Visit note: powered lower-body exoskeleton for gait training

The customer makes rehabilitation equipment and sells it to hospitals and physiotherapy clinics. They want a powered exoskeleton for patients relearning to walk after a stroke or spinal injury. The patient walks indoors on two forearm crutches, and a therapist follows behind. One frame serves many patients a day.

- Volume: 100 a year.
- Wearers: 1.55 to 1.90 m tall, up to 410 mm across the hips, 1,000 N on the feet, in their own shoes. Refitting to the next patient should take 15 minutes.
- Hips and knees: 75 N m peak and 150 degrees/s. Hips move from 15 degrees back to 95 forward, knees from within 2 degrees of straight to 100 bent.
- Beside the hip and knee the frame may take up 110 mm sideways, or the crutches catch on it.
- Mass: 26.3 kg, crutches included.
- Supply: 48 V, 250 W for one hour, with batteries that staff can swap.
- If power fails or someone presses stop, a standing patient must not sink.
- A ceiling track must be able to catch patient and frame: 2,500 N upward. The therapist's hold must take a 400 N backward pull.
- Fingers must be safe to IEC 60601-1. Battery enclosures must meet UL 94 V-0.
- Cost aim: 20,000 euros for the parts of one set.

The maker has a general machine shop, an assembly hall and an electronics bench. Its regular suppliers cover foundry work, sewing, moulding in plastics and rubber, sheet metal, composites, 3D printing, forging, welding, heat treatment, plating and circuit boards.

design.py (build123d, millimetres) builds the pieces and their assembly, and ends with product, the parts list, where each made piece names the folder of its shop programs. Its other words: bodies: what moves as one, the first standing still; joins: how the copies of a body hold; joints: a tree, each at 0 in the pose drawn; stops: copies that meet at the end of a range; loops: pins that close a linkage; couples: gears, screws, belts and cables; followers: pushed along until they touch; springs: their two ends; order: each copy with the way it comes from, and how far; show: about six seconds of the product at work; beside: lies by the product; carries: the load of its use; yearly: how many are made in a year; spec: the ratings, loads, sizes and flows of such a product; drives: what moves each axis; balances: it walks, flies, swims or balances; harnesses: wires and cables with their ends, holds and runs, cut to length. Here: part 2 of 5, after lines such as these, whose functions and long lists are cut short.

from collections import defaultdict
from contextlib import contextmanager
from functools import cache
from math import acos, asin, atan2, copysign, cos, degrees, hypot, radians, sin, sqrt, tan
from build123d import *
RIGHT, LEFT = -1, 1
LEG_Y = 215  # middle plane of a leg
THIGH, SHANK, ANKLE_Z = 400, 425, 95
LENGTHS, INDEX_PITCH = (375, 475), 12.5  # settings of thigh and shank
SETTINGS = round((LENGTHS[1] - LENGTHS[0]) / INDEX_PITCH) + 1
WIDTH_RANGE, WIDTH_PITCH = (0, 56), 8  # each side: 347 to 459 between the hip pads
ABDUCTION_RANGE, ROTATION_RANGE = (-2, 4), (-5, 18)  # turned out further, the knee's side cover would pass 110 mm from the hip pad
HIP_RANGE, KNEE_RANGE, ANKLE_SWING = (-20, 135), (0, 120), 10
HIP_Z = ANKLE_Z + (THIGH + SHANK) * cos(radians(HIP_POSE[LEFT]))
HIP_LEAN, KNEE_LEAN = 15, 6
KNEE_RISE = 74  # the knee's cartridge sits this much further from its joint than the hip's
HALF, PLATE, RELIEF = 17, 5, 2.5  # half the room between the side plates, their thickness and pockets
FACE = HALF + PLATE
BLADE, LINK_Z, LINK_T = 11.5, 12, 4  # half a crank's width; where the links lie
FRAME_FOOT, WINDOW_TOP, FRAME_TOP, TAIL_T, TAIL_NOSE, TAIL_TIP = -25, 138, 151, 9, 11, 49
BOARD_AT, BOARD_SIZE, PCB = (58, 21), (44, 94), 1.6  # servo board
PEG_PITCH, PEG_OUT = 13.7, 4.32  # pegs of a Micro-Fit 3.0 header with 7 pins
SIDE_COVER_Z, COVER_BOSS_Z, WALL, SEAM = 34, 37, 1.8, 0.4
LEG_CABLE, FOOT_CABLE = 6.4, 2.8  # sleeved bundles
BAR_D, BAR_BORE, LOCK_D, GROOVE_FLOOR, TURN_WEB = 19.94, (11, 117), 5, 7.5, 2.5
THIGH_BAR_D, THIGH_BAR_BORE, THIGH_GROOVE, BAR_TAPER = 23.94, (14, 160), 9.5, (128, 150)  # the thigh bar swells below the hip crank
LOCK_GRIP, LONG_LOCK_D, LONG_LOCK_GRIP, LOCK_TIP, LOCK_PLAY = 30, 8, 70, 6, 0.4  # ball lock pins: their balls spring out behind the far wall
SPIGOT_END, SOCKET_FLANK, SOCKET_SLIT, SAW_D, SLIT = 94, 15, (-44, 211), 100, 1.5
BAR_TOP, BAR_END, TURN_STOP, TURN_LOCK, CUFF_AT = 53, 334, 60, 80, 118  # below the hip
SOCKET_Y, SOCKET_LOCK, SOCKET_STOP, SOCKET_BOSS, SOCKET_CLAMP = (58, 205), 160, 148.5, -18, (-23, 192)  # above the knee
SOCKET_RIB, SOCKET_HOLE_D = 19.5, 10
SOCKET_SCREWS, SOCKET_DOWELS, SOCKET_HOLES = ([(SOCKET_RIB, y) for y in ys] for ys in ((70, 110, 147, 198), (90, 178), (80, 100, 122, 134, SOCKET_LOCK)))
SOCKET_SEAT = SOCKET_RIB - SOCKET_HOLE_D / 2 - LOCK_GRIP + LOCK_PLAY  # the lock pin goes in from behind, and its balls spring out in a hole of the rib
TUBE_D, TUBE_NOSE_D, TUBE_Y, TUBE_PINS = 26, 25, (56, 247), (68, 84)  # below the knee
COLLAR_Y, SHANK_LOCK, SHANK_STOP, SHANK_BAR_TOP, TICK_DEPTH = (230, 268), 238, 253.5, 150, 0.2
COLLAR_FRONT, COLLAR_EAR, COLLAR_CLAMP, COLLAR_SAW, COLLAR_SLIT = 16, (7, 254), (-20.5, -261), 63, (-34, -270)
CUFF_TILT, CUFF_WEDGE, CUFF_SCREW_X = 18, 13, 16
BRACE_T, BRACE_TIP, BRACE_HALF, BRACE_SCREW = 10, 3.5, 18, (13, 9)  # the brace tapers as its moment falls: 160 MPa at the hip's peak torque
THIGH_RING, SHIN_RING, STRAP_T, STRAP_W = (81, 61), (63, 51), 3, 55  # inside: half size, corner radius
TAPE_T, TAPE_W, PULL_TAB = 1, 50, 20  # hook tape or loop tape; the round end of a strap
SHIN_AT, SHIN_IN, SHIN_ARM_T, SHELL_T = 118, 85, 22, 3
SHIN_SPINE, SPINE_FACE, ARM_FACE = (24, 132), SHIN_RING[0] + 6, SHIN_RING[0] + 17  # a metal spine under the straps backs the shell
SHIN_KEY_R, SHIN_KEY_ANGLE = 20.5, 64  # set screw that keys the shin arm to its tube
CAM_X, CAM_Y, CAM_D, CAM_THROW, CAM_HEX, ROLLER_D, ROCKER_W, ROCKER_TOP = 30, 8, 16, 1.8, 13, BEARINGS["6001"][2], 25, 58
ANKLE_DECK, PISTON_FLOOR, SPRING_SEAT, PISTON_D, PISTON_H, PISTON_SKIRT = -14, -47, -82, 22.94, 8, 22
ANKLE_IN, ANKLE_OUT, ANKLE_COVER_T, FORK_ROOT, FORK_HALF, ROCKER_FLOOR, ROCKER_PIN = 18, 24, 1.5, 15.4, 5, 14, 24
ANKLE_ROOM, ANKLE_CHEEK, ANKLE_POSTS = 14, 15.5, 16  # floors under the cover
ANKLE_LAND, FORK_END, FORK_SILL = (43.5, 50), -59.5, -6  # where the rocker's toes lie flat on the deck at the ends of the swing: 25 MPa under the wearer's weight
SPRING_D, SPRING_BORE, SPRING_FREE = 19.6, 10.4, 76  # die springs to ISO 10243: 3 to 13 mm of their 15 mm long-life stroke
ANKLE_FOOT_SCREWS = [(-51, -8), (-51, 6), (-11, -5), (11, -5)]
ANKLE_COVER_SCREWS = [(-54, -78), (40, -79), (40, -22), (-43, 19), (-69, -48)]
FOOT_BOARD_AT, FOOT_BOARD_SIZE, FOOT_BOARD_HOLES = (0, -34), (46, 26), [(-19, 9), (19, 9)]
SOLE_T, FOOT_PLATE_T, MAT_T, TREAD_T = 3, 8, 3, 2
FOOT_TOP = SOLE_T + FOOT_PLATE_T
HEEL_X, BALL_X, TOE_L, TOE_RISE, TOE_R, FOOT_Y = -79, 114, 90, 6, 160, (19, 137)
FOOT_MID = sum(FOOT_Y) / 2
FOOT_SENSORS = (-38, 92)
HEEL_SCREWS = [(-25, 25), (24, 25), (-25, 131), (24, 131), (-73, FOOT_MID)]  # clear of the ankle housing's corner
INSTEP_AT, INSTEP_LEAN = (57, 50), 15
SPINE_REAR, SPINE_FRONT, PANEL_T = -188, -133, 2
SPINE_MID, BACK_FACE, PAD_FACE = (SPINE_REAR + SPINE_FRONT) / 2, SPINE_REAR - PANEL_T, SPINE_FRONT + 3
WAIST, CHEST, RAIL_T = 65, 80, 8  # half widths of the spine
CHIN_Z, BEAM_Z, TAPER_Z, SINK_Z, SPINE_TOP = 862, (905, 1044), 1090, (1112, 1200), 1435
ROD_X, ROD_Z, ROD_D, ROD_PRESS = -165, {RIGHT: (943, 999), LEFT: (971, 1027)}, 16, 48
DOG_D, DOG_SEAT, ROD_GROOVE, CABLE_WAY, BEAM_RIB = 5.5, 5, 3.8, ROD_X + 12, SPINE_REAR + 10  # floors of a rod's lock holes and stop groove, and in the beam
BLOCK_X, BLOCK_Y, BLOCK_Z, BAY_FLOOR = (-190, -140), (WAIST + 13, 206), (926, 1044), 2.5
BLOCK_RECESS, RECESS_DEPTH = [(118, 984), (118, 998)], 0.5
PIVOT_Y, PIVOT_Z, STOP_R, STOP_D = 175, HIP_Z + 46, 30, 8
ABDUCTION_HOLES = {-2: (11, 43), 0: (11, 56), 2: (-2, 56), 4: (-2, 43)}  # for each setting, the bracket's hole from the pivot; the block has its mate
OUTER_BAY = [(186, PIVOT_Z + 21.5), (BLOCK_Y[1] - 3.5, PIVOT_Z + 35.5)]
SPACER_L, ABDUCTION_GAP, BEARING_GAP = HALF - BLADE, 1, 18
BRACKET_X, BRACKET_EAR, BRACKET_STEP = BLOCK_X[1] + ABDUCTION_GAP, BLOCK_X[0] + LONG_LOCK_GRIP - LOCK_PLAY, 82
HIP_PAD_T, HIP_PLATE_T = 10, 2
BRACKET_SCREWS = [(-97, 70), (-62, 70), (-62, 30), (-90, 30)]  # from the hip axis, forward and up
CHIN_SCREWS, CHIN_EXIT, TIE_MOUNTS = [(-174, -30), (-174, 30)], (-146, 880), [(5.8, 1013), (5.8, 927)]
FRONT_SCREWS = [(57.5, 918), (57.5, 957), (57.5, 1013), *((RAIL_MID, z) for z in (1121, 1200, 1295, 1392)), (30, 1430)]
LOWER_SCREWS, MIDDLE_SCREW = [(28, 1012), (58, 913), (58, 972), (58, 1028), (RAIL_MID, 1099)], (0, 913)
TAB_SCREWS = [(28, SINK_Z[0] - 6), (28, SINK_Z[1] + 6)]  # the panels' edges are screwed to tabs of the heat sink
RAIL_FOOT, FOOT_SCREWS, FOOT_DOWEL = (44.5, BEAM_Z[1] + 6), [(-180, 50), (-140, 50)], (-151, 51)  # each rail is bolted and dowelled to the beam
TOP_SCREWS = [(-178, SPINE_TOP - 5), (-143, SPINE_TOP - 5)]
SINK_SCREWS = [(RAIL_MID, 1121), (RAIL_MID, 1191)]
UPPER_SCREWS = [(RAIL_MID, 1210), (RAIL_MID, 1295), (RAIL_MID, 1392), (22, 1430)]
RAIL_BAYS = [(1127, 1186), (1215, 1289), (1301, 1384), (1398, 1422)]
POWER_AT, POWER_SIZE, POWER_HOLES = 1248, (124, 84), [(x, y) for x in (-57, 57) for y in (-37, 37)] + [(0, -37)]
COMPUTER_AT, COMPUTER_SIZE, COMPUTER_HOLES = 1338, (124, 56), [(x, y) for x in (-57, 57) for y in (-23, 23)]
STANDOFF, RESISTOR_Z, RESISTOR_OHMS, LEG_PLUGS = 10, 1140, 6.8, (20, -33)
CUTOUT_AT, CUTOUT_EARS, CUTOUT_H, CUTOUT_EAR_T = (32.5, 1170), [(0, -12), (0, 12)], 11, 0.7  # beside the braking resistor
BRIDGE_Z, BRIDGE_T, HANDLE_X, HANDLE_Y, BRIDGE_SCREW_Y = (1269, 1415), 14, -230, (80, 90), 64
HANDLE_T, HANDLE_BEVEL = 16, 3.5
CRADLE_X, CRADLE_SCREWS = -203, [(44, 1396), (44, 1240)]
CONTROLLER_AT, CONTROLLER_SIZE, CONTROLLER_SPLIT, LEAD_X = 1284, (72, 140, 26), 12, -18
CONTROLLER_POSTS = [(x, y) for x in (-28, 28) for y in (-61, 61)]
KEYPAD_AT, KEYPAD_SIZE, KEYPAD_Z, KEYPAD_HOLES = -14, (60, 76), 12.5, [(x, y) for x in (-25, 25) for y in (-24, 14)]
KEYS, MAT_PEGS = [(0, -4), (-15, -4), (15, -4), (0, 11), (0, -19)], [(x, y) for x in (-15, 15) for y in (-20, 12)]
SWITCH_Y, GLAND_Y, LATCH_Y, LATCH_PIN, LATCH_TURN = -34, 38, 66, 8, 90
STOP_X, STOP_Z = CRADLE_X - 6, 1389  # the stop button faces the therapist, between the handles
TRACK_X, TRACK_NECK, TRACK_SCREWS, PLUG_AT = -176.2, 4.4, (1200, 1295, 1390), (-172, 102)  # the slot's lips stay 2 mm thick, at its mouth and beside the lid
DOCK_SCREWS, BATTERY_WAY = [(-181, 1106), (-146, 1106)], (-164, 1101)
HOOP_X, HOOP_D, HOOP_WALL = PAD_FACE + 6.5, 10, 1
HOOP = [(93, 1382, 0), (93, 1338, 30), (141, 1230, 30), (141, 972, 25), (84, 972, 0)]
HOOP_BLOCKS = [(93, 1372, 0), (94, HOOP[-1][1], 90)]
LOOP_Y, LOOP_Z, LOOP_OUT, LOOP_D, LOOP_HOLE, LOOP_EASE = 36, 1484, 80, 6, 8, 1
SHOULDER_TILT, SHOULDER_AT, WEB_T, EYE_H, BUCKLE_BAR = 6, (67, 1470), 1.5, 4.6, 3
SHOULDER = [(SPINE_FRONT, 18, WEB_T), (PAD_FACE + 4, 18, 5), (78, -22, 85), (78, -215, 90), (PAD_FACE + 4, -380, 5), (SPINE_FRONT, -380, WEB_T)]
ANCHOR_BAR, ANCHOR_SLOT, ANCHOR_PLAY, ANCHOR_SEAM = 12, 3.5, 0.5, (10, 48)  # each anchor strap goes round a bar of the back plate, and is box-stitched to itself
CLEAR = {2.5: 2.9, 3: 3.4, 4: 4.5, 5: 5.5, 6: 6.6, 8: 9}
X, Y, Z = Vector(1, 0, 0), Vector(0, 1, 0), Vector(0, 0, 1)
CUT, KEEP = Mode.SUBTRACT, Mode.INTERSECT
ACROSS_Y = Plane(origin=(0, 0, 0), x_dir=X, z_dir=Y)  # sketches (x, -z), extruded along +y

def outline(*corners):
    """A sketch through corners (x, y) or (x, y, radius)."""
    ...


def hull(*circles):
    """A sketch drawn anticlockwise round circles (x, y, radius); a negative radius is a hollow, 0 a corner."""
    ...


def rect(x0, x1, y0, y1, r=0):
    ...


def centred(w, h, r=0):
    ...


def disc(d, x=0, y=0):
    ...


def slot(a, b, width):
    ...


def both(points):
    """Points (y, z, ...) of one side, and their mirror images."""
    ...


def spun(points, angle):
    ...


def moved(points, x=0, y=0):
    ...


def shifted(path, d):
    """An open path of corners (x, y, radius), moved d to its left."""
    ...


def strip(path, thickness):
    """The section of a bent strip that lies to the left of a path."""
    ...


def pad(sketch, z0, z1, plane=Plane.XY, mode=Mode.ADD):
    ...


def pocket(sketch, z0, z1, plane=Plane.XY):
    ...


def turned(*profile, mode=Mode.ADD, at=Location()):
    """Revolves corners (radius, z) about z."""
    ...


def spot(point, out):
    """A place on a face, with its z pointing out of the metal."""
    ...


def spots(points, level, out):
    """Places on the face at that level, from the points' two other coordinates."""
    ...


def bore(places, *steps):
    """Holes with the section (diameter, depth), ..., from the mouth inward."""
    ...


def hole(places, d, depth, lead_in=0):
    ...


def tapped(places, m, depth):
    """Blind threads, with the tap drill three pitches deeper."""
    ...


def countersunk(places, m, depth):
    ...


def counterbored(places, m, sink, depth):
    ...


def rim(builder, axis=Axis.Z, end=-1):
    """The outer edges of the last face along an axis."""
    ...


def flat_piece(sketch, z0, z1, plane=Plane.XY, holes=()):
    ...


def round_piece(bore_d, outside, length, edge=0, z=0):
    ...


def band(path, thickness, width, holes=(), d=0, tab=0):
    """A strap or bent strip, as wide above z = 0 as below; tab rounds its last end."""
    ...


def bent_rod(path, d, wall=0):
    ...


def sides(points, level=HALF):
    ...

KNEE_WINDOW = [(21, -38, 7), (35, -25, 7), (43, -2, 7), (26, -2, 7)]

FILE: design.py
def make_knee_plug():
    """Shuts the crank's window flush, so that it carries no finger under the cheeks."""
    with BuildPart() as plug:
        pad(hull(*((x, y, r - 0.15) for x, y, r in KNEE_WINDOW)), -BLADE, BLADE)
        pocket(hull(*((x, y, r - WALL) for x, y, r in KNEE_WINDOW)), WALL - BLADE, BLADE - WALL)
        hole([spot((34, 6, 0), Y)], 12, 4)  # lets the powder out
    return plug.part


# ================================================================ thigh and shank
def make_thigh_socket():
    low, top = SOCKET_Y
    with BuildPart() as socket:
        pad(outline((-SOCKET_FLANK, low + 13, 6), (-2, low), (26, low), (26, top - 8, 5), (44, top - 6, 5), *spun([(28.5, KNEE_RISE + FRAME_TOP - 12), (28.5, KNEE_RISE + FRAME_TOP), (24, KNEE_RISE + FRAME_TOP)], -KNEE_LEAN),
                    (37, top, 8), (-33, top, 3), (-33, top - 26, 3), (SOCKET_BOSS, top - 30, 5), (SOCKET_BOSS, SOCKET_STOP - 7, 9), (-SOCKET_FLANK, SOCKET_STOP - 15, 9)), -HALF, HALF)
        for s in (-1, 1):  # flanks behind the side plates
            pocket(rect(-40, 7.5, low, top), s * SOCKET_FLANK, s * HALF)
        hole([spot((0, top, 0), Y)], round(THIGH_BAR_D), top - low, 0.5)
        pocket(disc(SAW_D, *SOCKET_SLIT), -SLIT / 2, SLIT / 2)  # clamp slit
        counterbored([spot((*SOCKET_CLAMP, SOCKET_FLANK), Z)], 6, 5, SOCKET_FLANK)
        hole([spot((*SOCKET_CLAMP, -SOCKET_FLANK), -Z)], 6, SOCKET_FLANK)
        bore([spot((SOCKET_BOSS, SOCKET_LOCK, 0), -X)], (10, 0), (10, SOCKET_SEAT - SOCKET_BOSS), (LOCK_D + 0.1, SOCKET_SEAT - SOCKET_BOSS), (LOCK_D + 0.1, SOCKET_RIB - SOCKET_BOSS))
        hole([spot((SOCKET_BOSS, SOCKET_STOP, 0), -X)], 5, 10)
        hole(spots(SOCKET_HOLES, HALF, Z), SOCKET_HOLE_D, 2 * HALF)  # lightening holes
        tapped(sides(SOCKET_SCREWS), 5, 11)
        hole(sides(SOCKET_DOWELS), 4, 7.5, 0.3)
    return socket.part


def index_features(length, lock, stop, across, floor, width):
    """The row of lock holes and the stop groove of a sliding bar, whose z runs toward the knee."""
    steps, play = [length - LENGTHS[0] - INDEX_PITCH * k for k in range(SETTINGS)], (width - 5) / 2
    hole([spot(across * 13 + Z * (lock - s), across) for s in steps], LOCK_D + 0.1, 26)
    pocket(slot((0, stop - steps[0] + play), (0, stop - steps[-1] - play), width), -13, -floor, Plane.YZ)


def length_scale(d, edge):
    """Ticks on both sides of a bar, which are read at the edge of its socket or collar."""
    ticks = [LENGTHS[0] + INDEX_PITCH * k - edge for k in range(SETTINGS)]
    for s in (-1, 1):
        pocket([rect(-5, 5, z - 0.6, z + 0.6) for z in ticks], s * (d / 2 - TICK_DEPTH), s * 13, Plane.XZ)


def make_thigh_bar():
    edges = [copysign(BAR_D / 2 * sin(radians(abs(a)) + asin(5 / BAR_D)) - 2.6, a) for a in ROTATION_RANGE]
    neck, r = BAR_D / 2, THIGH_BAR_D / 2
    with BuildPart() as bar:
        turned((0, BAR_TOP), (neck - 0.8, BAR_TOP), (neck, BAR_TOP + 0.8), (neck, BAR_TAPER[0]), (r, BAR_TAPER[1]), (r, BAR_END - 0.8), (r - 0.8, BAR_END), (0, BAR_END))
        hole([spot((0, 0, BAR_END), Z)], *THIGH_BAR_BORE)
        hole([spot((0, 11, TURN_LOCK), Y)], LOCK_D + 0.1, 22)
        index_features(THIGH, THIGH - SOCKET_LOCK, THIGH - SOCKET_STOP, X, THIGH_GROOVE, 6)  # fore and aft, on the neutral axis of one-legged stance: 68 MPa at 80 N m
        length_scale(THIGH_BAR_D, SOCKET_Y[1])
        for s in (-1, 1):  # slots that limit the rotation, one for each leg
            pocket(slot((edges[0], TURN_STOP), (edges[1], TURN_STOP), 5.2), s * TURN_WEB, s * 11, Plane.XZ)
    return bar.part


def make_shank_bar():
    top, r = SHANK - SHANK_BAR_TOP, BAR_D / 2
    with BuildPart() as bar:  # it goes into the rocker at its full size
        turned((0, ROCKER_FLOOR), (9.5, ROCKER_FLOOR), (10.02, ROCKER_FLOOR + 1), (10.02, ROCKER_TOP), (r, ROCKER_TOP), (r, top - 0.8), (r - 0.8, top), (0, top))
        index_features(SHANK, SHANK - SHANK_LOCK, SHANK - SHANK_STOP, Y, GROOVE_FLOOR, 5.2)
        hole([spot((0, 0, top), Z)], *BAR_BORE)
        hole([spot((0, 11, ROCKER_PIN), Y)], 5, 22)
        length_scale(BAR_D, COLLAR_Y[1])
    return bar.part


def shin_key(side, radius):
    return Rot(0, 0, side * SHIN_KEY_ANGLE) * spot((radius, 0, 0), X)


def make_shank_tube():
    top, end, shoulder, nose = -TUBE_Y[0], -TUBE_Y[1], 0.5 - COLLAR_Y[0], TUBE_NOSE_D / 2
    with BuildPart() as tube:  # the collar's seat is turned true to the reamed bore
        turned((10, top), (10, end), (nose - 0.5, end), (nose, end + 0.5), (nose, shoulder), (TUBE_D / 2, shoulder + 1), (TUBE_D / 2, top))
        hole([spot((0, 14, -z), Y) for z in TUBE_PINS], 5, 28)
        hole([spot((0, 14, -SHANK_LOCK), Y)], LOCK_D + 0.1, 28)
        hole([Pos(0, 0, -SHIN_AT) * shin_key(side, TUBE_D / 2) for side in (RIGHT, LEFT)], 6.1, 5)
    return tube.part


def make_shank_collar():
    top, end, half, (ear, ear_top) = -COLLAR_Y[0], -COLLAR_Y[1], (LOCK_GRIP - LOCK_PLAY) / 2, COLLAR_EAR
    with BuildPart() as collar:
        pad(outline(*((x, y, r) for y, x, r in both([(half, COLLAR_FRONT, 11), (half, -8, 9), (ear, -14.5, 4.2), (ear, -26, 2)]))), end, top)
        pocket(rect(-30, -15, -10, 10), -ear_top, top)
        bore([spot((0, 0, top), Z)], (TUBE_NOSE_D + 0.65, 0), (TUBE_NOSE_D + 0.05, 0.3), (TUBE_NOSE_D + 0.05, top + TUBE_Y[1]))
        hole([spot((0, 0, end), -Z)], 20, top - end, 0.5)
        pocket(disc(COLLAR_SAW, *COLLAR_SLIT), -SLIT / 2, SLIT / 2, Plane.XZ)  # clamp slit
        hole([spot((COLLAR_CLAMP[0], ear, COLLAR_CLAMP[1]), Y)], CLEAR[5], ear)
        hole([spot((COLLAR_CLAMP[0], -ear, COLLAR_CLAMP[1]), -Y)], 5, ear)
        hole([spot((0, half, -SHANK_LOCK), Y)], LOCK_D + 0.1, 2 * half)
        hole([spot((COLLAR_FRONT, 0, -SHANK_STOP), X)], 5, 10)
    return collar.part


# Cuffs: x forward, y toward the other leg, z along the limb. The left leg takes the same pieces, turned over.
LAP = STRAP_T + 2 * TAPE_T


def wrap(half, r, y, front):
    """A strap's path clockwise round a limb and on over its own start, where hook and loop close it."""
    far = y + 2 * half
    return [(front - r - 4, far, 0), (front, far, r), (front, y, r), (-half, y, r), (-half, far + LAP, r), (front + LAP, far + LAP, r + LAP)]


def lap_tape(strap, layer, corners=1):
    """Tape on the inner layer of a lap, from the strap's start round its first corners."""
    (front, far, r) = strap[corners]
    return band(shifted([*strap[:corners + 1], (front, far - r - 4, 0)], STRAP_T + layer * TAPE_T), TAPE_T, TAPE_W)


def long_wrap(half, r, y):
    """As wrap, with a lap of half a turn: 280 mm of tape, of which 100 still close on a thigh of 720 mm."""
    far, out = y + 2 * half, half + LAP
    return [(-half, y + r + 2, 0), (-half, far, r), (half, far, r), (half, y, r), (-out, y, r), (-out, far + LAP, r + LAP), (out, far + LAP, r + LAP)]


BRACE_ROOT, BRACE_END, SLEEVE_MOUTH, (BRACE_FRONT, BRACE_R) = -20, 108, 21.2, (size + STRAP_T for size in THIGH_RING)
BRACE = [(BRACE_ROOT, 0), (BRACE_FRONT + BRACE_TIP, 0, BRACE_R + 1), (BRACE_FRONT + BRACE_TIP, BRACE_END, 1), (BRACE_FRONT, BRACE_END, 1), (BRACE_FRONT, BRACE_T, BRACE_R), (BRACE_ROOT, BRACE_T, 1)]
THIGH_SLEEVE, GUSSET_SCREW = [(*BRACE[2][:2], 0), BRACE[1], (SLEEVE_MOUTH, 0, 0)], (0, BRACE_T / 2)
THIGH_STRAP = [*long_wrap(*THIGH_RING, BRACE_T + STRAP_T), (THIGH_RING[0] + LAP, BRACE_END + 0.5, 0)]
BRACE_SCREWS = spots([(a * BRACE_SCREW[0], b * BRACE_SCREW[1]) for a in (-1, 1) for b in (-1, 1)], BRACE_T, Y)
ON_WEDGE = Pos(0, CUFF_WEDGE, 0) * Rot(-CUFF_TILT, 0, 0)
SHIN_STRAP = [*wrap(*SHIN_RING, SHIN_IN - SHIN_RING[0], SPINE_FACE), *moved([(0, 0, SHIN_RING[1] + LAP), *spun([(0, -37, 0)], -30)], SPINE_FACE + LAP, SHIN_IN - 28)]
SHIN_SHELL = [(0, SHIN_IN - SHIN_RING[0], 0), (SHIN_RING[0], SHIN_IN - SHIN_RING[0], SHIN_RING[1]), (SHIN_RING[0], SHIN_IN + SHIN_RING[0], SHIN_RING[1]), (0, SHIN_IN + SHIN_RING[0], 0)]
SHIN_PAD = shifted(SHIN_SHELL, SHELL_T)
ARM_SCREWS = [(SHIN_IN - 6, 0), (SHIN_IN + 6, 0)]
SHELL_SCREWS = moved(ARM_SCREWS, y=-45) + moved(ARM_SCREWS, y=45)


def make_cuff_wedge():
    rise = 18 * tan(radians(CUFF_TILT))
    with BuildPart() as wedge:
        pad(outline((0, -18), (CUFF_WEDGE - rise, -18), (CUFF_WEDGE + rise, 18), (0, 18)), -21, 21, Plane.YZ)
        counterbored(spots(both([(CUFF_SCREW_X, 0)]), 20, Y), 4, 12.5, 20)
        hole([ON_WEDGE * p for p in BRACE_SCREWS], 5, 30)
    return wedge.part


def make_thigh_brace():
    with BuildPart() as brace:
        pad(outline(*BRACE), -BRACE_HALF, BRACE_HALF)
        countersunk(BRACE_SCREWS, 5, BRACE_T)  # no head stands toward the thigh
        tapped(sides([GUSSET_SCREW], BRACE_HALF), 4, 8)
    return brace.part


def make_thigh_sleeve():
    """Sleeve, two gussets and the strap are sewn into a tube round the brace, which so both pulls and pushes the thigh."""
    return band(THIGH_SLEEVE, WEB_T, 2 * (BRACE_HALF + STRAP_T))


def make_thigh_gusset():
    return flat_piece(outline(*BRACE), -STRAP_T / 2, STRAP_T / 2, holes=[disc(CLEAR[4], *GUSSET_SCREW)])


def make_thigh_strap():
    return band(THIGH_STRAP, STRAP_T, STRAP_W)


def make_cable_guide():
    return flat_piece(outline((-21, -7, 3), (50, -7, 3), (50, 7, 3), (-21, 7, 3)), 0, 2, holes=[*(disc(CLEAR[4], *p) for p in both([(CUFF_SCREW_X, 0)])), *(slot((x, -2), (x, 2), 2.5) for x in (33, 45))])


def make_shin_arm():
    half = SHIN_ARM_T / 2
    with BuildPart() as arm:
        pad(outline((-29, -10, 3), (-14, -10, 3.5), (-10, -17, 8), (12, -17, 12), (ARM_FACE, 14, 50), (ARM_FACE, SHIN_IN + 15, 20), (SPINE_FACE + 4, SHIN_IN + 28, 2), (SPINE_FACE, SHIN_IN + 28),
                    (SPINE_FACE, 21, 42), (24, 6, 12), (10, 17, 10), (-10, 17, 8), (-14, 10, 3.5), (-29, 10, 3)), -half, half)
        hole([spot((0, 0, half), Z)], TUBE_D + 0.05, SHIN_ARM_T, 0.5)
        pocket(rect(-30, 0, -SLIT / 2, SLIT / 2), -half, half)  # clamp slit
        hole([spot((-22, -10, 0), -Y)], CLEAR[5], 10)
        hole([spot((-22, 10, 0), Y)], 5, 10)
        hole(spots(ARM_SCREWS, ARM_FACE, X), CLEAR[5], ARM_FACE - SPINE_FACE)
        pocket(rect(ARM_FACE - TICK_DEPTH, ARM_FACE, SHIN_IN - 18, SHIN_IN - 16.5), -half, half)  # seam
        hole([shin_key(RIGHT, SHIN_KEY_R + 0.5)], 6, 10)
    return arm.part


def make_shin_spine():
    with BuildPart() as spine:
        pad(Pos(SHIN_IN, 0) * centred(*SHIN_SPINE, 8), SHIN_RING[0], SPINE_FACE, Plane.YZ)
        for m, places in ((5, ARM_SCREWS), (4, SHELL_SCREWS)):
            hole(spots(places, SPINE_FACE, X), m, SPINE_FACE - SHIN_RING[0])
    return spine.part


def make_shin_shell():
    with BuildPart() as shell:
        pad(strip(SHIN_SHELL, SHELL_T), -70, 70)
        countersunk(spots(SHELL_SCREWS, SHIN_RING[0] - SHELL_T, -X), 4, SHELL_T)
    return shell.part


def make_shin_pad():
    return band(SHIN_PAD, 5, 150)


def make_shin_strap():
    return band(SHIN_STRAP, STRAP_T, STRAP_W, tab=PULL_TAB)


# ================================================================ ankle: X forward, Y up, Z toward the wearer's right
ANKLE_FOOT = FOOT_TOP - ANKLE_Z
ANKLE_SIDE = [(-58, ANKLE_FOOT), (46, ANKLE_FOOT), (46, ANKLE_DECK - 16, 8), (ANKLE_LAND[1] + 0.5, ANKLE_DECK - 7, 4), (ANKLE_LAND[1] + 0.5, ANKLE_DECK), (24, ANKLE_DECK, 7), (10, 18, 14), (-50, 28, 10), (-77, -54, 8)]
CAM_SCREWS = both([(CAM_X + CAM_THROW, CAM_Y)])
SPANNER_WAY = rect(-43, -20, -8, 45, 10)


def make_ankle_rocker():
    half, (heel, toe) = ROCKER_W / 2, spun([(ANKLE_LAND[0] - 0.5, ANKLE_DECK, 6), (ANKLE_LAND[1] + 2, ANKLE_DECK, 2)], ANKLE_SWING)
    with BuildPart() as rocker:
        pad(outline(*both([(8, -11, 6), (14, heel[1], 6), heel, toe, (52, 1, 4), (42, 20, 11), (15, 20, 6), (15, ROCKER_TOP - 18, 20), (13, ROCKER_TOP, 1)])), -half, half)
        pocket([rect(s * FORK_ROOT, s * 56, -20, 30) for s in (-1, 1)], -FORK_HALF, FORK_HALF)  # forks for the rollers
        pocket([outline(*((s * x, y, r) for x, y, r in [(FORK_ROOT, 30, 0), (FORK_ROOT, 14.5, 4.5), (38, 14.5, 7), (56, -2, 0), (56, 30, 0)])) for s in (-1, 1)], -half, 0)  # the outer cheeks are lower
        hole([spot((0, 0, half), Z)], 14, ROCKER_W, 0.4)  # bush 12 x 14
        hole([spot((0, ROCKER_TOP, 0), Y)], 20, ROCKER_TOP - ROCKER_FLOOR, 0.5)
        hole([spot((0, ROCKER_PIN, half), Z)], 5, ROCKER_W)
        hole(spots(CAM_SCREWS, half, Z), CAM_D, half, 0.3)
        hole(spots(CAM_SCREWS, -half, -Z), 5, half)
    return rocker.part


def make_ankle_cam():
    """The eccentric axle of a roller: a 13 mm spanner turns it, and the screw through it locks it."""
    shoulder, face = FORK_HALF - 1, ROCKER_W / 2
    with BuildPart() as cam:
        pad(disc(CAM_D - 0.04), shoulder, face)
        pad(disc(11.98, -CAM_THROW), 0.2 - FORK_HALF, shoulder)
        pad(hexagon(CAM_HEX), face, face + 5)
        counterbored([spot((0, 0, face + 5), Z)], 5, 5, 25)
    return cam.part


def make_ankle_piston(stock=0):
    r = (PISTON_D + stock) / 2
    with BuildPart() as piston:
        turned((0, 0), (10.25, 0), (10.25, -PISTON_SKIRT), (11.1, -PISTON_SKIRT), (r, 0.8 - PISTON_SKIRT), (r, 2.2), (11.1, 3), (4.7, 3), (4.7, PISTON_H), (0, PISTON_H))
    return piston.part


def make_ankle_pin(stock=0):
    return round_piece(6, 12 + stock, ANKLE_IN + ANKLE_OUT, 0.4 + stock / 2)


def spring_length(bend):
    return CAM_Y * cos(radians(bend)) - CAM_X * sin(radians(bend)) - ROLLER_D / 2 - PISTON_H - SPRING_SEAT


def make_ankle_spring(bend):
    return round_piece(SPRING_BORE, SPRING_D, spring_length(bend))


@cache
def make_ankle_housing_right():
    with BuildPart() as housing:
        pad(outline(*ANKLE_SIDE), -ANKLE_IN, ANKLE_OUT)
        pocket(rect(FORK_END, 60, -ROCKER_W / 2 - 0.2, ROCKER_W / 2 + 0.2, 6.5), ANKLE_DECK, 30, ACROSS_Y)
        pocket(rect(-70, 0, -ROCKER_W / 2 - 0.2, ROCKER_W / 2 + 0.2), FORK_SILL, 30, ACROSS_Y)  # the fork is open behind
        bore([spot((s * CAM_X, ANKLE_DECK, 0), Y) for s in (-1, 1)], (24, 0), (23, 0.5), (23, ANKLE_DECK - PISTON_FLOOR), (21, ANKLE_DECK - PISTON_FLOOR), (21, ANKLE_DECK - SPRING_SEAT))
        hole(spots(both([(CAM_X, SPRING_SEAT + 2)]), -ANKLE_IN, -Z), 3.5, ANKLE_IN - 8)  # drains and vents of the spring bores
        hole([spot((0, 0, ANKLE_OUT), Z)], 11.97, ANKLE_IN + ANKLE_OUT, 0.4)
        pocket(outline((-47, -81, 5), (35, -81, 5), (35, -18, 5), (-59, -18, 5), (-63, -56, 5)), ANKLE_ROOM, ANKLE_OUT)  # room for the amplifier
        pocket([rect(-15, 15, -66, -19, 6), outline((-45, -66, 6), (-45, -19, 6), (-58.5, -19, 6), (-62, -58, 6))], 3 - ANKLE_IN, ANKLE_ROOM)
        pocket(outline((-57, -14, 5), (-11, -14, 5), (-11, 17, 5), (-47, 11, 5)), ANKLE_CHEEK, ANKLE_OUT)
        pad([disc(6, *p) for p in moved(FOOT_BOARD_HOLES, *FOOT_BOARD_AT)], ANKLE_ROOM, ANKLE_POSTS)
        tapped(spots(moved(FOOT_BOARD_HOLES, *FOOT_BOARD_AT), ANKLE_POSTS, Z), 2.5, 5)
        pocket(rect(-38, -34, -25, 40), ANKLE_OUT - 4, ANKLE_OUT)  # groove for the foot lead
        pocket(rect(-5.6, 5.6, ANKLE_FOOT - 6, ANKLE_FOOT + 9, 5.2), -ANKLE_IN, ANKLE_OUT)  # tunnel for the sensors' leads
        pocket(SPANNER_WAY, -ANKLE_IN, 0)  # way for the spanner to the rear cam
        tapped(spots(ANKLE_FOOT_SCREWS, ANKLE_FOOT, -Y), 4, 12)
        tapped(spots(ANKLE_COVER_SCREWS, ANKLE_OUT, Z), 3, 8)
    return housing.part


def make_ankle_housing_left():
    return mirror(make_ankle_housing_right(), Plane.XY)


def make_ankle_cover():
    return flat_piece(outline(*ANKLE_SIDE), -ANKLE_COVER_T / 2, ANKLE_COVER_T / 2, holes=[disc(CLEAR[3], *p) for p in ANKLE_COVER_SCREWS])


def make_foot_board():
    return flat_piece(centred(*FOOT_BOARD_SIZE, 2), 0, PCB, holes=[disc(2.7, *p) for p in FOOT_BOARD_HOLES])


# ================================================================ right foot: origin on the floor under the ankle, y toward the other foot
FOOT_REAR = [(BALL_X, FOOT_Y[0]), (BALL_X, FOOT_Y[1]), (HEEL_X, FOOT_Y[1], 44), (HEEL_X, 20, 60), (-62, -27, 6), (50, -27, 10), (88, FOOT_Y[0], 25)]
MAT_REAR = [(BALL_X, FOOT_Y[0]), (BALL_X, FOOT_Y[1]), (84, FOOT_Y[1]), (78, 126), (-68, 126, 34), (-68, 30, 34), (78, 30), (84, FOOT_Y[0])]
FOOT_TOE = [(0, FOOT_Y[0]), (TOE_L, FOOT_Y[0], 66), (TOE_L, FOOT_Y[1], 48), (0, FOOT_Y[1])]
# The plate is solid from the ankle housing to the ball, where 1250 N give 145 MPa, and a grid under heel, arch and toes
FOOT_WINDOWS = [rect(*sizes, 9) for sizes in ((-54, 20, 98, 126), (28, 108, 98, 126), (-21, 68, 63, 89), (-44, 12, 30, 56), (-43, -19, -19, 10))]
TOE_WINDOWS = [rect(2, *sizes, 9) for sizes in ((60, 98, 130), (82, 63, 91), (48, 27, 56))]
SOLE_NOTCHES = [slot((20, -40), (20, -19), 10), slot((82, -14), (64, 1), 10)]
TOE_PLANE = Plane(Pos(BALL_X, 0, TOE_R) * Rot(0, -TOE_RISE, 0) * Pos(0, 0, -TOE_R))
SENSOR_WAYS = [*(disc(26, x, FOOT_MID) for x in FOOT_SENSORS), rect(*FOOT_SENSORS, FOOT_MID - 3, FOOT_MID + 3), outline((-5, 20), (5, 20), (5, 58), (20, FOOT_MID), (-20, FOOT_MID), (-5, 58))]


def foot_layer(rear, z0, thickness):
    """One layer of the foot: flat under heel and arch, rising under the toes."""
    hinge = Axis((BALL_X, 0, TOE_R), -Y)
    pad(outline(*rear), z0, z0 + thickness)
    revolve(Plane.YZ.offset(BALL_X).location * rect(*FOOT_Y, z0, z0 + thickness), hinge, TOE_RISE)
    pad(outline(*FOOT_TOE), z0, z0 + thickness, TOE_PLANE)


@cache
def make_sole_right():
    with BuildPart() as sole:
        foot_layer(FOOT_REAR, 0, SOLE_T)
        pocket(SOLE_NOTCHES, 0, SOLE_T)
    return sole.part


@cache
def make_foot_plate_right():
    with BuildPart() as plate:
        foot_layer(FOOT_REAR, SOLE_T, FOOT_PLATE_T)
        pocket(FOOT_WINDOWS, SOLE_T, FOOT_TOP)
        pocket(TOE_WINDOWS, SOLE_T, FOOT_TOP, TOE_PLANE)
        countersunk(spots([(x, -z) for x, z in ANKLE_FOOT_SCREWS], SOLE_T, -Z), 4, FOOT_PLATE_T)
        countersunk(spots(HEEL_SCREWS, SOLE_T, -Z), 3, FOOT_PLATE_T)
    return plate.part


@cache
def make_sensor_mat_right():
    with BuildPart() as mat:
        foot_layer(MAT_REAR, FOOT_TOP, MAT_T)
        for way in SENSOR_WAYS:
            pocket(way, FOOT_TOP, FOOT_TOP + MAT_T)
    return mat.part


@cache
def make_tread_right():
    with BuildPart() as tread:
        foot_layer(MAT_REAR, FOOT_TOP + MAT_T, TREAD_T)
    return tread.part


@cache
def make_heel_cup():
    def horseshoe(inset):
        return outline((76, 21 + inset), (76, 135 - inset), (HEEL_X + 2 + inset, 135 - inset, 43 - inset), (HEEL_X + 2 + inset, 21 + inset, 43 - inset))

    with BuildPart() as cup:
        pad(horseshoe(0), FOOT_TOP, 72)
        pocket(horseshoe(8), FOOT_TOP, 72)
        pocket(horseshoe(3), FOOT_TOP + 9, 72)
        pad(outline((-80, 0), (76, 0), (76, 66, 10), (36, 70, 10), (14, 26, 12), (-42, 26, 12), (-62, 68, 6), (-80, 68)), -140, 0, Plane.XZ, KEEP)  # heel stop and two ears
        pocket(slot((FOOT_MID, 34), (FOOT_MID, 52), 18), -80, -70, Plane.YZ)
        pocket(rect(FOOT_MID - 2, FOOT_MID + 2, 52, 72), -80, -70, Plane.YZ)  # the heel stop is split into two prongs
        pocket(rect(-5, 5, 20, 30), FOOT_TOP, FOOT_TOP + 5)  # ways for the sensors' leads
        pocket(rect(-5, 5, 126, 136), FOOT_TOP, FOOT_TOP + 5)
        hole(spots(HEEL_SCREWS, FOOT_TOP, -Z), 4, 6)
        hole([spot((INSTEP_AT[0], 20, INSTEP_AT[1]), -Y)], CLEAR[4], 116)
    return cup.part

def make_sole_left():
    return mirror(make_sole_right(), Plane.XZ)


def make_foot_plate_left():
    return mirror(make_foot_plate_right(), Plane.XZ)


def make_sensor_mat_left():
    return mirror(make_sensor_mat_right(), Plane.XZ)


def make_tread_left():
    return mirror(make_tread_right(), Plane.XZ)


INSTEP_HALF, INSTEP_TOP, INSTEP_R, TOOTH = 54, 62, 38, 3
INSTEP = [(INSTEP_HALF, -14, 0), (INSTEP_HALF, INSTEP_TOP, INSTEP_R), (INSTEP_R - INSTEP_HALF, INSTEP_TOP, 0)]
INSTEP_PAD = shifted(both([(INSTEP_HALF, 20, 0), INSTEP[1]]), 2)
INSTEP_HOLES = [spot((s * (INSTEP_HALF - 2), 0, 0), X * -s) for s in (1, -1)]


def make_instep_strap():
    return band(INSTEP, 2, 25, INSTEP_HOLES[:1], CLEAR[4])


def make_instep_pad():
    return band(INSTEP_PAD, 3, 64)


# ================================================================ pelvis
def pelvis_block(side):
    (rear, front), (inner, outer), (low, top) = BLOCK_X, BLOCK_Y, BLOCK_Z
    stop = [(side * (PIVOT_Y - STOP_R * sin(radians(a)) + copysign(0.25, a)), PIVOT_Z + STOP_R * cos(radians(a))) for a in ABDUCTION_RANGE]
    far_wall = [(150, low + 3.5, 6.5), (150, PIVOT_Z + 14, 20), (163, PIVOT_Z + 26, 8), (163, PIVOT_Z + 63.5, 8), (outer - 3.5, PIVOT_Z + 63.5, 6.5), (outer - 3.5, top - 3.5, 6.5)]
    a, b, (first, second) = inner + 3.5, inner + ROD_PRESS + 7, ROD_Z[side]
    bays = [(b, second - 11, 3), (a, second - 11, 6.5), (a, first + 11, 6.5), (b, first + 11, 3)]  # between and beside the rods' bosses
    bays = ([(a, top - 3.5, 6.5), (a, second + 11, 6.5), (b, second + 11, 3), *bays, (b, low + 3.5, 6.5)] if side == RIGHT else
            [(b, top - 3.5, 6.5), *bays, (b, first - 11, 3), (a, first - 11, 6.5), (a, low + 3.5, 6.5)])
    with BuildPart() as block:
        pad(outline((side * inner, low, 6), (side * outer, low, 28), (side * outer, top, 8), (side * inner, top, 6)), rear, front, Plane.YZ)
        chamfer(rim(block, Axis.X, 0), 4)
        pocket(slot(*((side * y, z) for y, z in BLOCK_RECESS), 6), rear, rear + RECESS_DEPTH, Plane.YZ)
        bore([spot((front, side * PIVOT_Y, PIVOT_Z), X)], (42.98, 0), (41.98, 0.5), (41.98, 12), (37, 12), (37, 12 + BEARING_GAP))  # seats of two 6004 bearings
        hole([spot((rear, side * PIVOT_Y, PIVOT_Z), -X)], 41.98, 20, 0.5)
        pocket(slot(*stop, STOP_D + 0.5), front - 12, front, Plane.YZ)  # abduction stop
        pocket(outline(*((side * y, z, r) for y, z, r in [(inner + 3.5, low + 3.5, 6.5), *far_wall, (inner + 3.5, top - 3.5, 6.5)])), ROD_X + 11, front, Plane.YZ)  # hollow behind the lumbar pad
        pocket(outline(*((side * y, z, r) for y, z, r in [*bays, *far_wall])), rear + BAY_FLOOR, front, Plane.YZ)
        pocket(rect(*(side * y for y, _ in OUTER_BAY), *(z for _, z in OUTER_BAY), 6.5), rear + BAY_FLOOR, front, Plane.YZ)
        mates = moved([spun([p], angle)[0] for angle, p in ABDUCTION_HOLES.items()], PIVOT_Y, PIVOT_Z)
        hole(spots([(side * y, z) for y, z in mates], rear, -X), LONG_LOCK_D, front - rear, 0.4)
        hole([spot((ROD_X, side * inner, z), Y * -side) for z in ROD_Z[side]], ROD_D, ROD_PRESS, 0.5)
    return block.part


def make_pelvis_block_right():
    return pelvis_block(RIGHT)


def make_pelvis_block_left():
    return pelvis_block(LEFT)


def make_width_rod():
    screw, end = BLOCK_Y[0], BLOCK_Y[0] + WAIST - 2
    settings = range(screw + WIDTH_RANGE[0], screw + WIDTH_RANGE[1] + 1, WIDTH_PITCH)
    with BuildPart() as rod:
        turned((0, 1 - ROD_PRESS), (7.5, 1 - ROD_PRESS), (8.025, 2.5 - ROD_PRESS), (8.025, 0), (7.97, 0), (7.97, end - 1), (7.2, end), (0, end))
        hole([spot((-ROD_D / 2, 0, z), -X) for z in settings], DOG_D + 0.1, ROD_D / 2 - DOG_SEAT)  # a lock hole for each width
        pocket(slot((0, settings[0] + 0.1), (0, settings[-1] - 0.1), 5.2), ROD_GROOVE, ROD_D, Plane.YZ)  # a fixed screw runs in this groove, so the leg can't come out
    return rod.part


@cache
def make_hip_bracket_left():
    face = LEG_Y - FACE
    with BuildPart() as bracket:
        pad(outline((BRACKET_X, face), (BRACKET_X, 160), (-108, 160, 8), (-84, face - 15, 12), (-53, face - 15, 4), (-53, face)), HIP_Z + 22, HIP_Z + 110)
        pocket(rect(BRACKET_EAR, 0, HIP_Z + BRACKET_STEP, HIP_Z + 130), -face, -150, Plane.XZ)  # room for the motor cover
        tapped(spots(moved(BRACKET_SCREWS, y=HIP_Z), face, Y), 5, 10)
        hole([spot((BRACKET_X, PIVOT_Y, PIVOT_Z), -X)], 20, 27, 0.5)
        tapped([spot((BRACKET_X + 27, PIVOT_Y, PIVOT_Z), -X)], 6, 14)  # for the draw bolt
        hole([spot((BRACKET_X, PIVOT_Y, PIVOT_Z + STOP_R), -X)], STOP_D - 0.03, 15, 0.4)
        hole(spots(moved(ABDUCTION_HOLES.values(), PIVOT_Y, PIVOT_Z), BRACKET_X, -X), LONG_LOCK_D + 0.1, BRACKET_EAR - BRACKET_X, 0.4)
        hole([spot((-79, face, HIP_Z + 51), Y)], 28, 12)  # lightening pocket
    return bracket.part


def make_hip_bracket_right():
    return mirror(make_hip_bracket_left(), Plane.XZ)


SHAFT_HEAD = BLOCK_X[0] + 8 - BRACKET_X


def make_abduction_shaft():
    with BuildPart() as shaft:
        turned((6, SHAFT_HEAD - 4), (12.5, SHAFT_HEAD - 4), (12.5, SHAFT_HEAD), (10, SHAFT_HEAD), (10, -ABDUCTION_GAP), (9.98, -ABDUCTION_GAP), (9.98, 24), (9, 25), (6, 25))
    return shaft.part


def make_abduction_spacer():
    return round_piece(20.1, 25, BEARING_GAP)  # it carries the draw bolt's force past the balls


def make_abduction_cap():
    with BuildPart() as cap:
        turned((3.3, -6), (5.5, -6), (5.95, -5.5), (5.95, -4), (12, -4), (12, 0.3), (24, 0.3), (24, 2), (21, 5), (5.5, 5), (5.5, 0), (3.3, 0))
    return cap.part


def make_hip_pad():
    return flat_piece(centred(76, 96, 34), 0, HIP_PAD_T)


def make_hip_pad_plate():
    return flat_piece(centred(76, 96, 34), 0, HIP_PLATE_T)


# ================================================================ back unit
def make_pelvis_beam():
    with BuildPart() as beam:
        pad(rect(-WAIST, WAIST, *BEAM_Z), SPINE_REAR, SPINE_FRONT, Plane.YZ)
        bay = [(50, BEAM_Z[0] - 10), *((y, z, r) for a, b in zip(FRONT_SCREWS, FRONT_SCREWS[1:3]) for y, z, r in ((50, a[1] + 6, 3), (61.5, a[1] + 6, 8.2), (61.5, b[1] - 6, 8.2), (50, b[1] - 6, 3)))]
        bay[-1:] = [(RAIL_FOOT[0], bay[-1][1], 3), (RAIL_FOOT[0], BEAM_Z[1] + 10)]
        rib = LOWER_SCREWS[0][1]
        pocket(outline(*both(bay)), CABLE_WAY, SPINE_FRONT, Plane.YZ)  # way for the leg cables
        pocket([rect(s * 9, s * w, a, b, 9) for s in (-1, 1) for w, a, b in ((50, BEAM_Z[0] + 6, rib - 5), (RAIL_FOOT[0], rib + 4, BEAM_Z[1] - 5))], SPINE_REAR, SPINE_FRONT, Plane.YZ)
        pocket([rect(s * 9, s * RAIL_FOOT[0], rib - 30, rib + 22, 9) for s in (-1, 1)], BEAM_RIB, SPINE_FRONT, Plane.YZ)
        for side in (RIGHT, LEFT):
            hole([spot((ROD_X, side * WAIST, z), Y * side) for z in ROD_Z[side]], ROD_D, 2 * WAIST)
            hole([spot((SPINE_REAR, 0, z), -X) for z in ROD_Z[side]], 8, 18)
            hole([spot((CABLE_WAY, 0, z), X) for z in ROD_Z[side]], 5, 6)
            tapped([spot((x, side * y, BEAM_Z[1]), Z) for x, y in FOOT_SCREWS], 5, 11)
            hole([spot((FOOT_DOWEL[0], side * FOOT_DOWEL[1], BEAM_Z[1]), Z)], 4, 7.5, 0.3)
        tapped(spots(both(FRONT_SCREWS[:3]), SPINE_FRONT, X), 4, 10)
        tapped(spots([*both(LOWER_SCREWS[:-1]), MIDDLE_SCREW], SPINE_REAR, -X), 3, 7)
        hole(spots(CHIN_SCREWS, BEAM_Z[0], -Z), 4, 6)
    return beam.part


def make_spine_rail_left():
    inner = CHEST - RAIL_T
    with BuildPart() as rail:
        pad(outline((WAIST, BEAM_Z[1]), (CHEST, TAPER_Z), (CHEST, SPINE_TOP), (inner, SPINE_TOP), (inner, TAPER_Z + 1, 10), (WAIST - RAIL_T + 2, RAIL_FOOT[1], 6.2), RAIL_FOOT, (RAIL_FOOT[0], BEAM_Z[1])), SPINE_REAR, SPINE_FRONT, Plane.YZ)
        pocket([rect(SPINE_REAR + 4, SPINE_FRONT - 4, a, b, 7) for a, b in RAIL_BAYS], -inner, 2 - CHEST, Plane.XZ)
        tapped(spots(FRONT_SCREWS[3:-1], SPINE_FRONT, X), 4, 10)
        tapped(spots(LOWER_SCREWS[-1:] + SINK_SCREWS + UPPER_SCREWS[:-1], SPINE_REAR, -X), 3, 7)
        hole(spots([(TRACK_X, z) for z in TRACK_SCREWS], CHEST, Y), 4, RAIL_T)
        hole(spots(DOCK_SCREWS, CHEST, Y), 4, RAIL_T)
        hole(spots([BATTERY_WAY], CHEST, Y), 12, RAIL_T)  # way for the battery leads
        hole(spots(FOOT_SCREWS, BEAM_Z[1], -Z), CLEAR[5], RAIL_FOOT[1] - BEAM_Z[1])
        hole(spots([FOOT_DOWEL], BEAM_Z[1], -Z), 4.02, RAIL_FOOT[1] - BEAM_Z[1])
        countersunk(spots(TOP_SCREWS, CHEST, Y), 3, RAIL_T)
    return rail.part


def make_spine_rail_right():
    return mirror(make_spine_rail_left(), Plane.XZ)


TOP_THREADS = [p for s in (-1, 1) for p in spots(TOP_SCREWS, s * (CHEST - RAIL_T), Y * s)]


def make_spine_top():
    with BuildPart() as top:
        pad(rect(SPINE_REAR, SPINE_FRONT, RAIL_T - CHEST, CHEST - RAIL_T), SPINE_TOP - 10, SPINE_TOP)
        pocket(rect(SPINE_REAR + 11, SPINE_FRONT - 14, SWITCH_Y - 18, GLAND_Y - 11, 8), SPINE_TOP - 10, SPINE_TOP - 3)
        hole(spots([(SPINE_MID, SWITCH_Y)], SPINE_TOP, Z), 16.2, 3)
        tapped(TOP_THREADS, 3, 9)
        hole([spot((SPINE_MID, GLAND_Y, SPINE_TOP), Z)], 12, 10)  # M12 x 1.5 for the gland
        hole([spot((SPINE_MID, s * LATCH_Y, SPINE_TOP), Z) for s in (-1, 1)], 4, 10)
        hole([spot((SPINE_MID, s * (LATCH_Y - LATCH_PIN), SPINE_TOP), Z) for s in (-1, 1)], 3.97, 10, 0.3)
        tapped(spots(both(FRONT_SCREWS[-1:]), SPINE_FRONT, X), 4, 10)
        tapped(spots(both(UPPER_SCREWS[-1:]), SPINE_REAR, -X), 3, 7)
    return top.part


def shoulder_plane(side):
    """A shoulder strap's frame: x forward, y up along the strap."""
    return Pos(0, side * SHOULDER_AT[0], SHOULDER_AT[1]) * Rot(side * SHOULDER_TILT, 0, 0) * Plane.XZ.location


def hoop_block_place(side, y, z, angle):
    return Plane(origin=(PAD_FACE, side * y, z), x_dir=Y, z_dir=X).location * Rot(0, 0, angle)


def on_strap(*points):
    """Points (across, along) of the left shoulder strap, as (y, z) on the back plate."""
    return moved(spun(points, SHOULDER_TILT), *SHOULDER_AT)


ANCHORS = [(SHOULDER[0][1] + ANCHOR_PLAY, 1), (SHOULDER[-1][1] - ANCHOR_PLAY, -1)]  # where each bar begins, and its way to the plate's edge
LOOP_HOLES = spots(both([(LOOP_Y, LOOP_Z)]), PAD_FACE, X) + spots(both([(LOOP_Y, LOOP_Z)]), SPINE_FRONT, -X)
HOOP_SCREWS = [tuple((hoop_block_place(LEFT, *b) * Pos(s * 10, 0)).position)[1:] for b in HOOP_BLOCKS for s in (-1, 1)]


def make_back_plate():
    top, low = (v + s * ANCHOR_BAR for v, s in ANCHORS)
    edge = [(WAIST, BEAM_Z[0], 2), (WAIST, 924, 6), (106, 953, 8), (106, 992, 8), (WAIST + 6, 1030, 10), (WAIST + 6, 1060, 10), *on_strap((-21, low, 10), (22, low, 6), (22, low + 30, 8)), (CHEST + 2, 1140, 10), (CHEST + 2, 1340, 10), (110, 1358, 6), (110, 1386, 6), (CHEST + 6, 1404, 10),
            (97, 1470, 20), *on_strap((25, top, 10), (-39, top, 8)), (19, 1478, 8)]
    slots = [slot(*on_strap(*both([(13, v - s * ANCHOR_SLOT / 2)])), ANCHOR_SLOT) for v, s in ANCHORS]
    holes = [*(disc(CLEAR[4], *p) for p in both(FRONT_SCREWS)), *slots, *(face.mirror(Plane.YZ) for face in slots)]
    windows = [rect(s * 8, s * w, a, b, 12) for s in (-1, 1) for w, a, b in ((46, 920, 1024), (60, 1060, 1180))]  # under the pads
    with BuildPart() as plate:
        pad(outline(*both(edge)), SPINE_FRONT, PAD_FACE, Plane.YZ)
        pocket(holes + windows, SPINE_FRONT, PAD_FACE, Plane.YZ)
        countersunk(spots(both(HOOP_SCREWS), SPINE_FRONT, -X), 4, PAD_FACE - SPINE_FRONT)
        hole(LOOP_HOLES, LOOP_HOLE, (PAD_FACE - SPINE_FRONT) / 2, LOOP_EASE)
    return plate.part


def make_lower_panel():
    holes = [*(disc(CLEAR[3], *p) for p in [*both(LOWER_SCREWS + TAB_SCREWS[:1]), MIDDLE_SCREW]), *(disc(8.5, 0, z) for s in (RIGHT, LEFT) for z in ROD_Z[s])]
    return flat_piece(outline(*both([(WAIST, BEAM_Z[0], 2), (WAIST, BEAM_Z[1]), (CHEST, TAPER_Z), (CHEST, SINK_Z[0] - 0.3, 1)])), BACK_FACE, SPINE_REAR, Plane.YZ, holes)


BOARD_POSTS = moved(POWER_HOLES, y=POWER_AT) + moved(COMPUTER_HOLES, y=COMPUTER_AT)
BRIDGE_SCREWS = both([(BRIDGE_SCREW_Y, z) for z in BRIDGE_Z])


def make_upper_panel():
    holes = [*(disc(CLEAR[3], *p) for p in both(UPPER_SCREWS + CRADLE_SCREWS + TAB_SCREWS[1:]) + BOARD_POSTS), *(disc(CLEAR[5], *p) for p in BRIDGE_SCREWS), rect(-20, 20, 1352, STOP_Z + 13, 4)]  # the window is for the radio and the stop button
    return flat_piece(rect(-CHEST, CHEST, SINK_Z[1] + 0.3, SPINE_TOP, 1), BACK_FACE, SPINE_REAR, Plane.YZ, holes)


def make_heat_sink():
    with BuildPart() as sink:
        pad(rect(-CHEST, CHEST, *SINK_Z), BACK_FACE - 2, SPINE_REAR, Plane.YZ)
        pad([rect(y - 1, y + 1, *SINK_Z) for y in (6.5 * (k - 8.5) for k in range(18))], BACK_FACE - 7, BACK_FACE - 2, Plane.YZ)
        pad([Pos(y, z + copysign(4, RESISTOR_Z - z)) * centred(12, 18, 2) for y, z in both(TAB_SCREWS)], SPINE_REAR, SPINE_REAR + 4, Plane.YZ)
        hole(spots(both(TAB_SCREWS), SPINE_REAR, -X), 3, 4)
        hole(spots(both(SINK_SCREWS), SPINE_REAR, X), CLEAR[3], 4)
        hole(spots(both([(26, RESISTOR_Z)]) + moved(CUTOUT_EARS, *CUTOUT_AT), SPINE_REAR, X), 3, 4)
    return sink.part


def make_chin():
    top = BEAM_Z[0]
    with BuildPart() as chin:
        pad(outline((-WAIST, top), (-54, CHIN_Z, 10), (54, CHIN_Z, 10), (WAIST, top)), BACK_FACE, PAD_FACE, Plane.YZ)
        pocket(outline((3 - WAIST, top), (-52, CHIN_Z + 3, 8), (52, CHIN_Z + 3, 8), (WAIST - 3, top)), BACK_FACE + 3, PAD_FACE - 2, Plane.YZ)
        pad([disc(13, *p) for p in CHIN_SCREWS], CHIN_Z + 1, top)
        counterbored(spots(CHIN_SCREWS, CHIN_Z, -Z), 4, top - CHIN_Z - 4, top - CHIN_Z)
        pocket(slot(CHIN_EXIT, (CHIN_EXIT[0], top + 5), LEG_CABLE), -70, 70, Plane.XZ)
    return chin.part


def handle_bridge(reach):
    with BuildPart() as bridge:
        pad(outline(*((x, y, r) for y, x, r in both([(74, BACK_FACE, 0), (74, BACK_FACE - 8, 6), (reach + 9, HANDLE_X + 10, 8), (reach + 9, HANDLE_X - 9, 8), (reach - 9, HANDLE_X - 9, 8), (56, CRADLE_X + 3, 7)]))), -BRIDGE_T / 2, BRIDGE_T / 2)
        counterbored([spot((HANDLE_X, s * reach, BRIDGE_T / 2), Z) for s in (-1, 1)], 5, 6, BRIDGE_T)
        tapped([spot((BACK_FACE, s * BRIDGE_SCREW_Y, 0), X) for s in (-1, 1)], 5, 10)
    return bridge.part


def make_lower_handle_bridge():
    return handle_bridge(HANDLE_Y[0])


def make_upper_handle_bridge():
    return handle_bridge(HANDLE_Y[1])


def make_handle():
    low, top = BRIDGE_Z[0] + BRIDGE_T / 2, BRIDGE_Z[1] - BRIDGE_T / 2
    middle = [(HANDLE_Y[0], low, 0), (HANDLE_Y[0], low + 20, 25), (68, low + 58, 50), (HANDLE_Y[1], top - 20, 25), (HANDLE_Y[1], top, 0)]
    with BuildPart() as handle:
        pad(strip(shifted(middle, -HANDLE_T / 2), HANDLE_T), -HANDLE_T / 2, HANDLE_T / 2)
        chamfer([e for f in handle.faces().filter_by(Axis.Z) for e in f.edges() if low + 1 < e.center().Y < top - 1], HANDLE_BEVEL)
        tapped([spot((HANDLE_Y[0], low, 0), -Y), spot((HANDLE_Y[1], top, 0), Y)], 5, 10)
    return handle.part


def make_cradle():
    w, h, t = CONTROLLER_SIZE
    seat = CONTROLLER_AT - h / 2
    with BuildPart() as cradle:
        pad(outline(*both([(51, seat - 3, 8), (51, 1282, 4), (42, 1300, 10), (53, BRIDGE_Z[1] - 8, 4)])), CRADLE_X, BACK_FACE, Plane.YZ)
        pad(rect(-w / 2 - 5, w / 2 + 5, seat - 3, seat + 16, 8), CRADLE_X - t - 4, CRADLE_X, Plane.YZ)  # holster
        pocket(rect(-w / 2 - 0.4, w / 2 + 0.4, seat, seat + 60, 10), CRADLE_X - t - 0.8, CRADLE_X, Plane.YZ)
        pocket(rect(-60, 60, BRIDGE_Z[0] - 7.4, BRIDGE_Z[0] + 7.4), CRADLE_X + 2.6, BACK_FACE, Plane.YZ)  # over the lower bridge
        pocket([rect(-36, 36, 1284, 1402, 6), rect(-36, 36, seat + 4, 1256, 6)], CRADLE_X + 2.6, BACK_FACE, Plane.YZ)
        hole(spots(moved(POWER_HOLES[-1:], y=POWER_AT), BACK_FACE, X), 7, 2.2)  # over a screw's head
        pocket(rect(-30, 30, 1334, 1337, 1), CRADLE_X, CRADLE_X + 0.8, Plane.YZ)  # groove
        pad(disc(34, 0, STOP_Z), STOP_X, CRADLE_X, Plane.YZ)  # boss of the stop button
        bore([spot((STOP_X, 0, STOP_Z), -X)], (16.2, 0), (16.2, 3), (26, 3), (26, BACK_FACE - STOP_X))
        hole(spots(both(CRADLE_SCREWS), BACK_FACE, X), 4, 7)
    return cradle.part


def make_hanging_loop():
    """An endless cord through both ears of the back plate. It swings up under an overhead tether, which so pulls in the plate's plane."""
    front, rear = PAD_FACE + LOOP_D / 2, SPINE_FRONT - LOOP_OUT
    with BuildPart() as loop:
        sweep(spot((rear, 0, 0), Y) * disc(LOOP_D), outline(*((x, y, r) for y, x, r in both([(LOOP_Y, rear, 25), (LOOP_Y, front, LOOP_D)]))).outer_wire())
    return loop.part


def make_torso_hoop():
    return bent_rod(HOOP, HOOP_D, HOOP_WALL)


def make_hoop_block():
    with BuildPart() as block:
        pad(centred(30, 20, 3), 0, 15)
        hole([spot((0, 10, HOOP_X - PAD_FACE), Y)], HOOP_D + 0.1, 20)
        hole(spots(both([(10, 0)]), 15, Z), 4, 15)
    return block.part


def make_power_board():
    pegs = [(LEG_PLUGS[0] + s * PEG_PITCH / 2, LEG_PLUGS[1] - PEG_OUT) for s in (-1, 1)]
    return flat_piece(centred(*POWER_SIZE, 2), 0, PCB, holes=[*(disc(3.2, *p) for p in POWER_HOLES), *(disc(3, *p) for p in both(pegs))])


def make_computer_board():
    return flat_piece(centred(*COMPUTER_SIZE, 2), 0, PCB, holes=[disc(3.2, *p) for p in COMPUTER_HOLES])


# ---------------------------------------------------------------- hand controller: z from its back to its face
def controller_shell(z0, z1, floor):
    w, h, _ = CONTROLLER_SIZE
    with BuildPart() as shell:
        pad(centred(w, h, 10), z0, z1)
        chamfer(rim(shell, end=0 if z0 == 0 else -1), 2)
        pocket(centred(w - 5, h - 5, 7.5), CONTROLLER_SPLIT, floor)
        pad([disc(9, *p) for p in CONTROLLER_POSTS], CONTROLLER_SPLIT, floor)
        hole([spot((LEAD_X, h / 2, CONTROLLER_SPLIT), Y)], 3.8, 3)  # the halves squeeze the lead
    return shell.part


def make_controller_back():
    posts = moved(KEYPAD_HOLES, y=KEYPAD_AT)
    with BuildPart() as back:
        add(controller_shell(0, CONTROLLER_SPLIT, 2.5))
        counterbored(spots(CONTROLLER_POSTS, 0, -Z), 3, 6, CONTROLLER_SPLIT)
        pad([disc(8, *p) for p in posts], 2.5, KEYPAD_Z)
        hole(spots(posts, KEYPAD_Z, Z), 4, 7)
    return back.part


def make_controller_front():
    top = CONTROLLER_SIZE[2]
    with BuildPart() as front:
        add(controller_shell(CONTROLLER_SPLIT, top, top - 2.5))
        hole(spots(CONTROLLER_POSTS, CONTROLLER_SPLIT, -Z), 4, 7)
        pocket([rect(-22, 22, 24, 52, 2), *(disc(11.6, *p) for p in moved(KEYS, y=KEYPAD_AT))], top - 3, top)
        pad([disc(3, *p) for p in moved(MAT_PEGS, y=KEYPAD_AT)], top - 5, top - 2.5)  # pegs for the key mat
    return front.part


def make_key_mat():
    top = CONTROLLER_SIZE[2]
    with BuildPart() as mat:
        pad(rect(-22, 22, -27, 19, 8), top - 3.5, top - 2.5)
        pad([disc(11, *p) for p in KEYS], top - 2.5, top + 1.2)
        for p in KEYS:
            turned((0, KEYPAD_Z + PCB + 5.4), (2, KEYPAD_Z + PCB + 5.4), (2.5, top - 3.5), (0, top - 3.5), at=Pos(*p))
        pocket([disc(2.5, *p) for p in MAT_PEGS], top - 3.5, top - 2.5)  # stretched over the pegs
    return mat.part


def make_keypad_board():
    return flat_piece(centred(*KEYPAD_SIZE, 2), 0, PCB, holes=[disc(3.2, *p) for p in KEYPAD_HOLES])
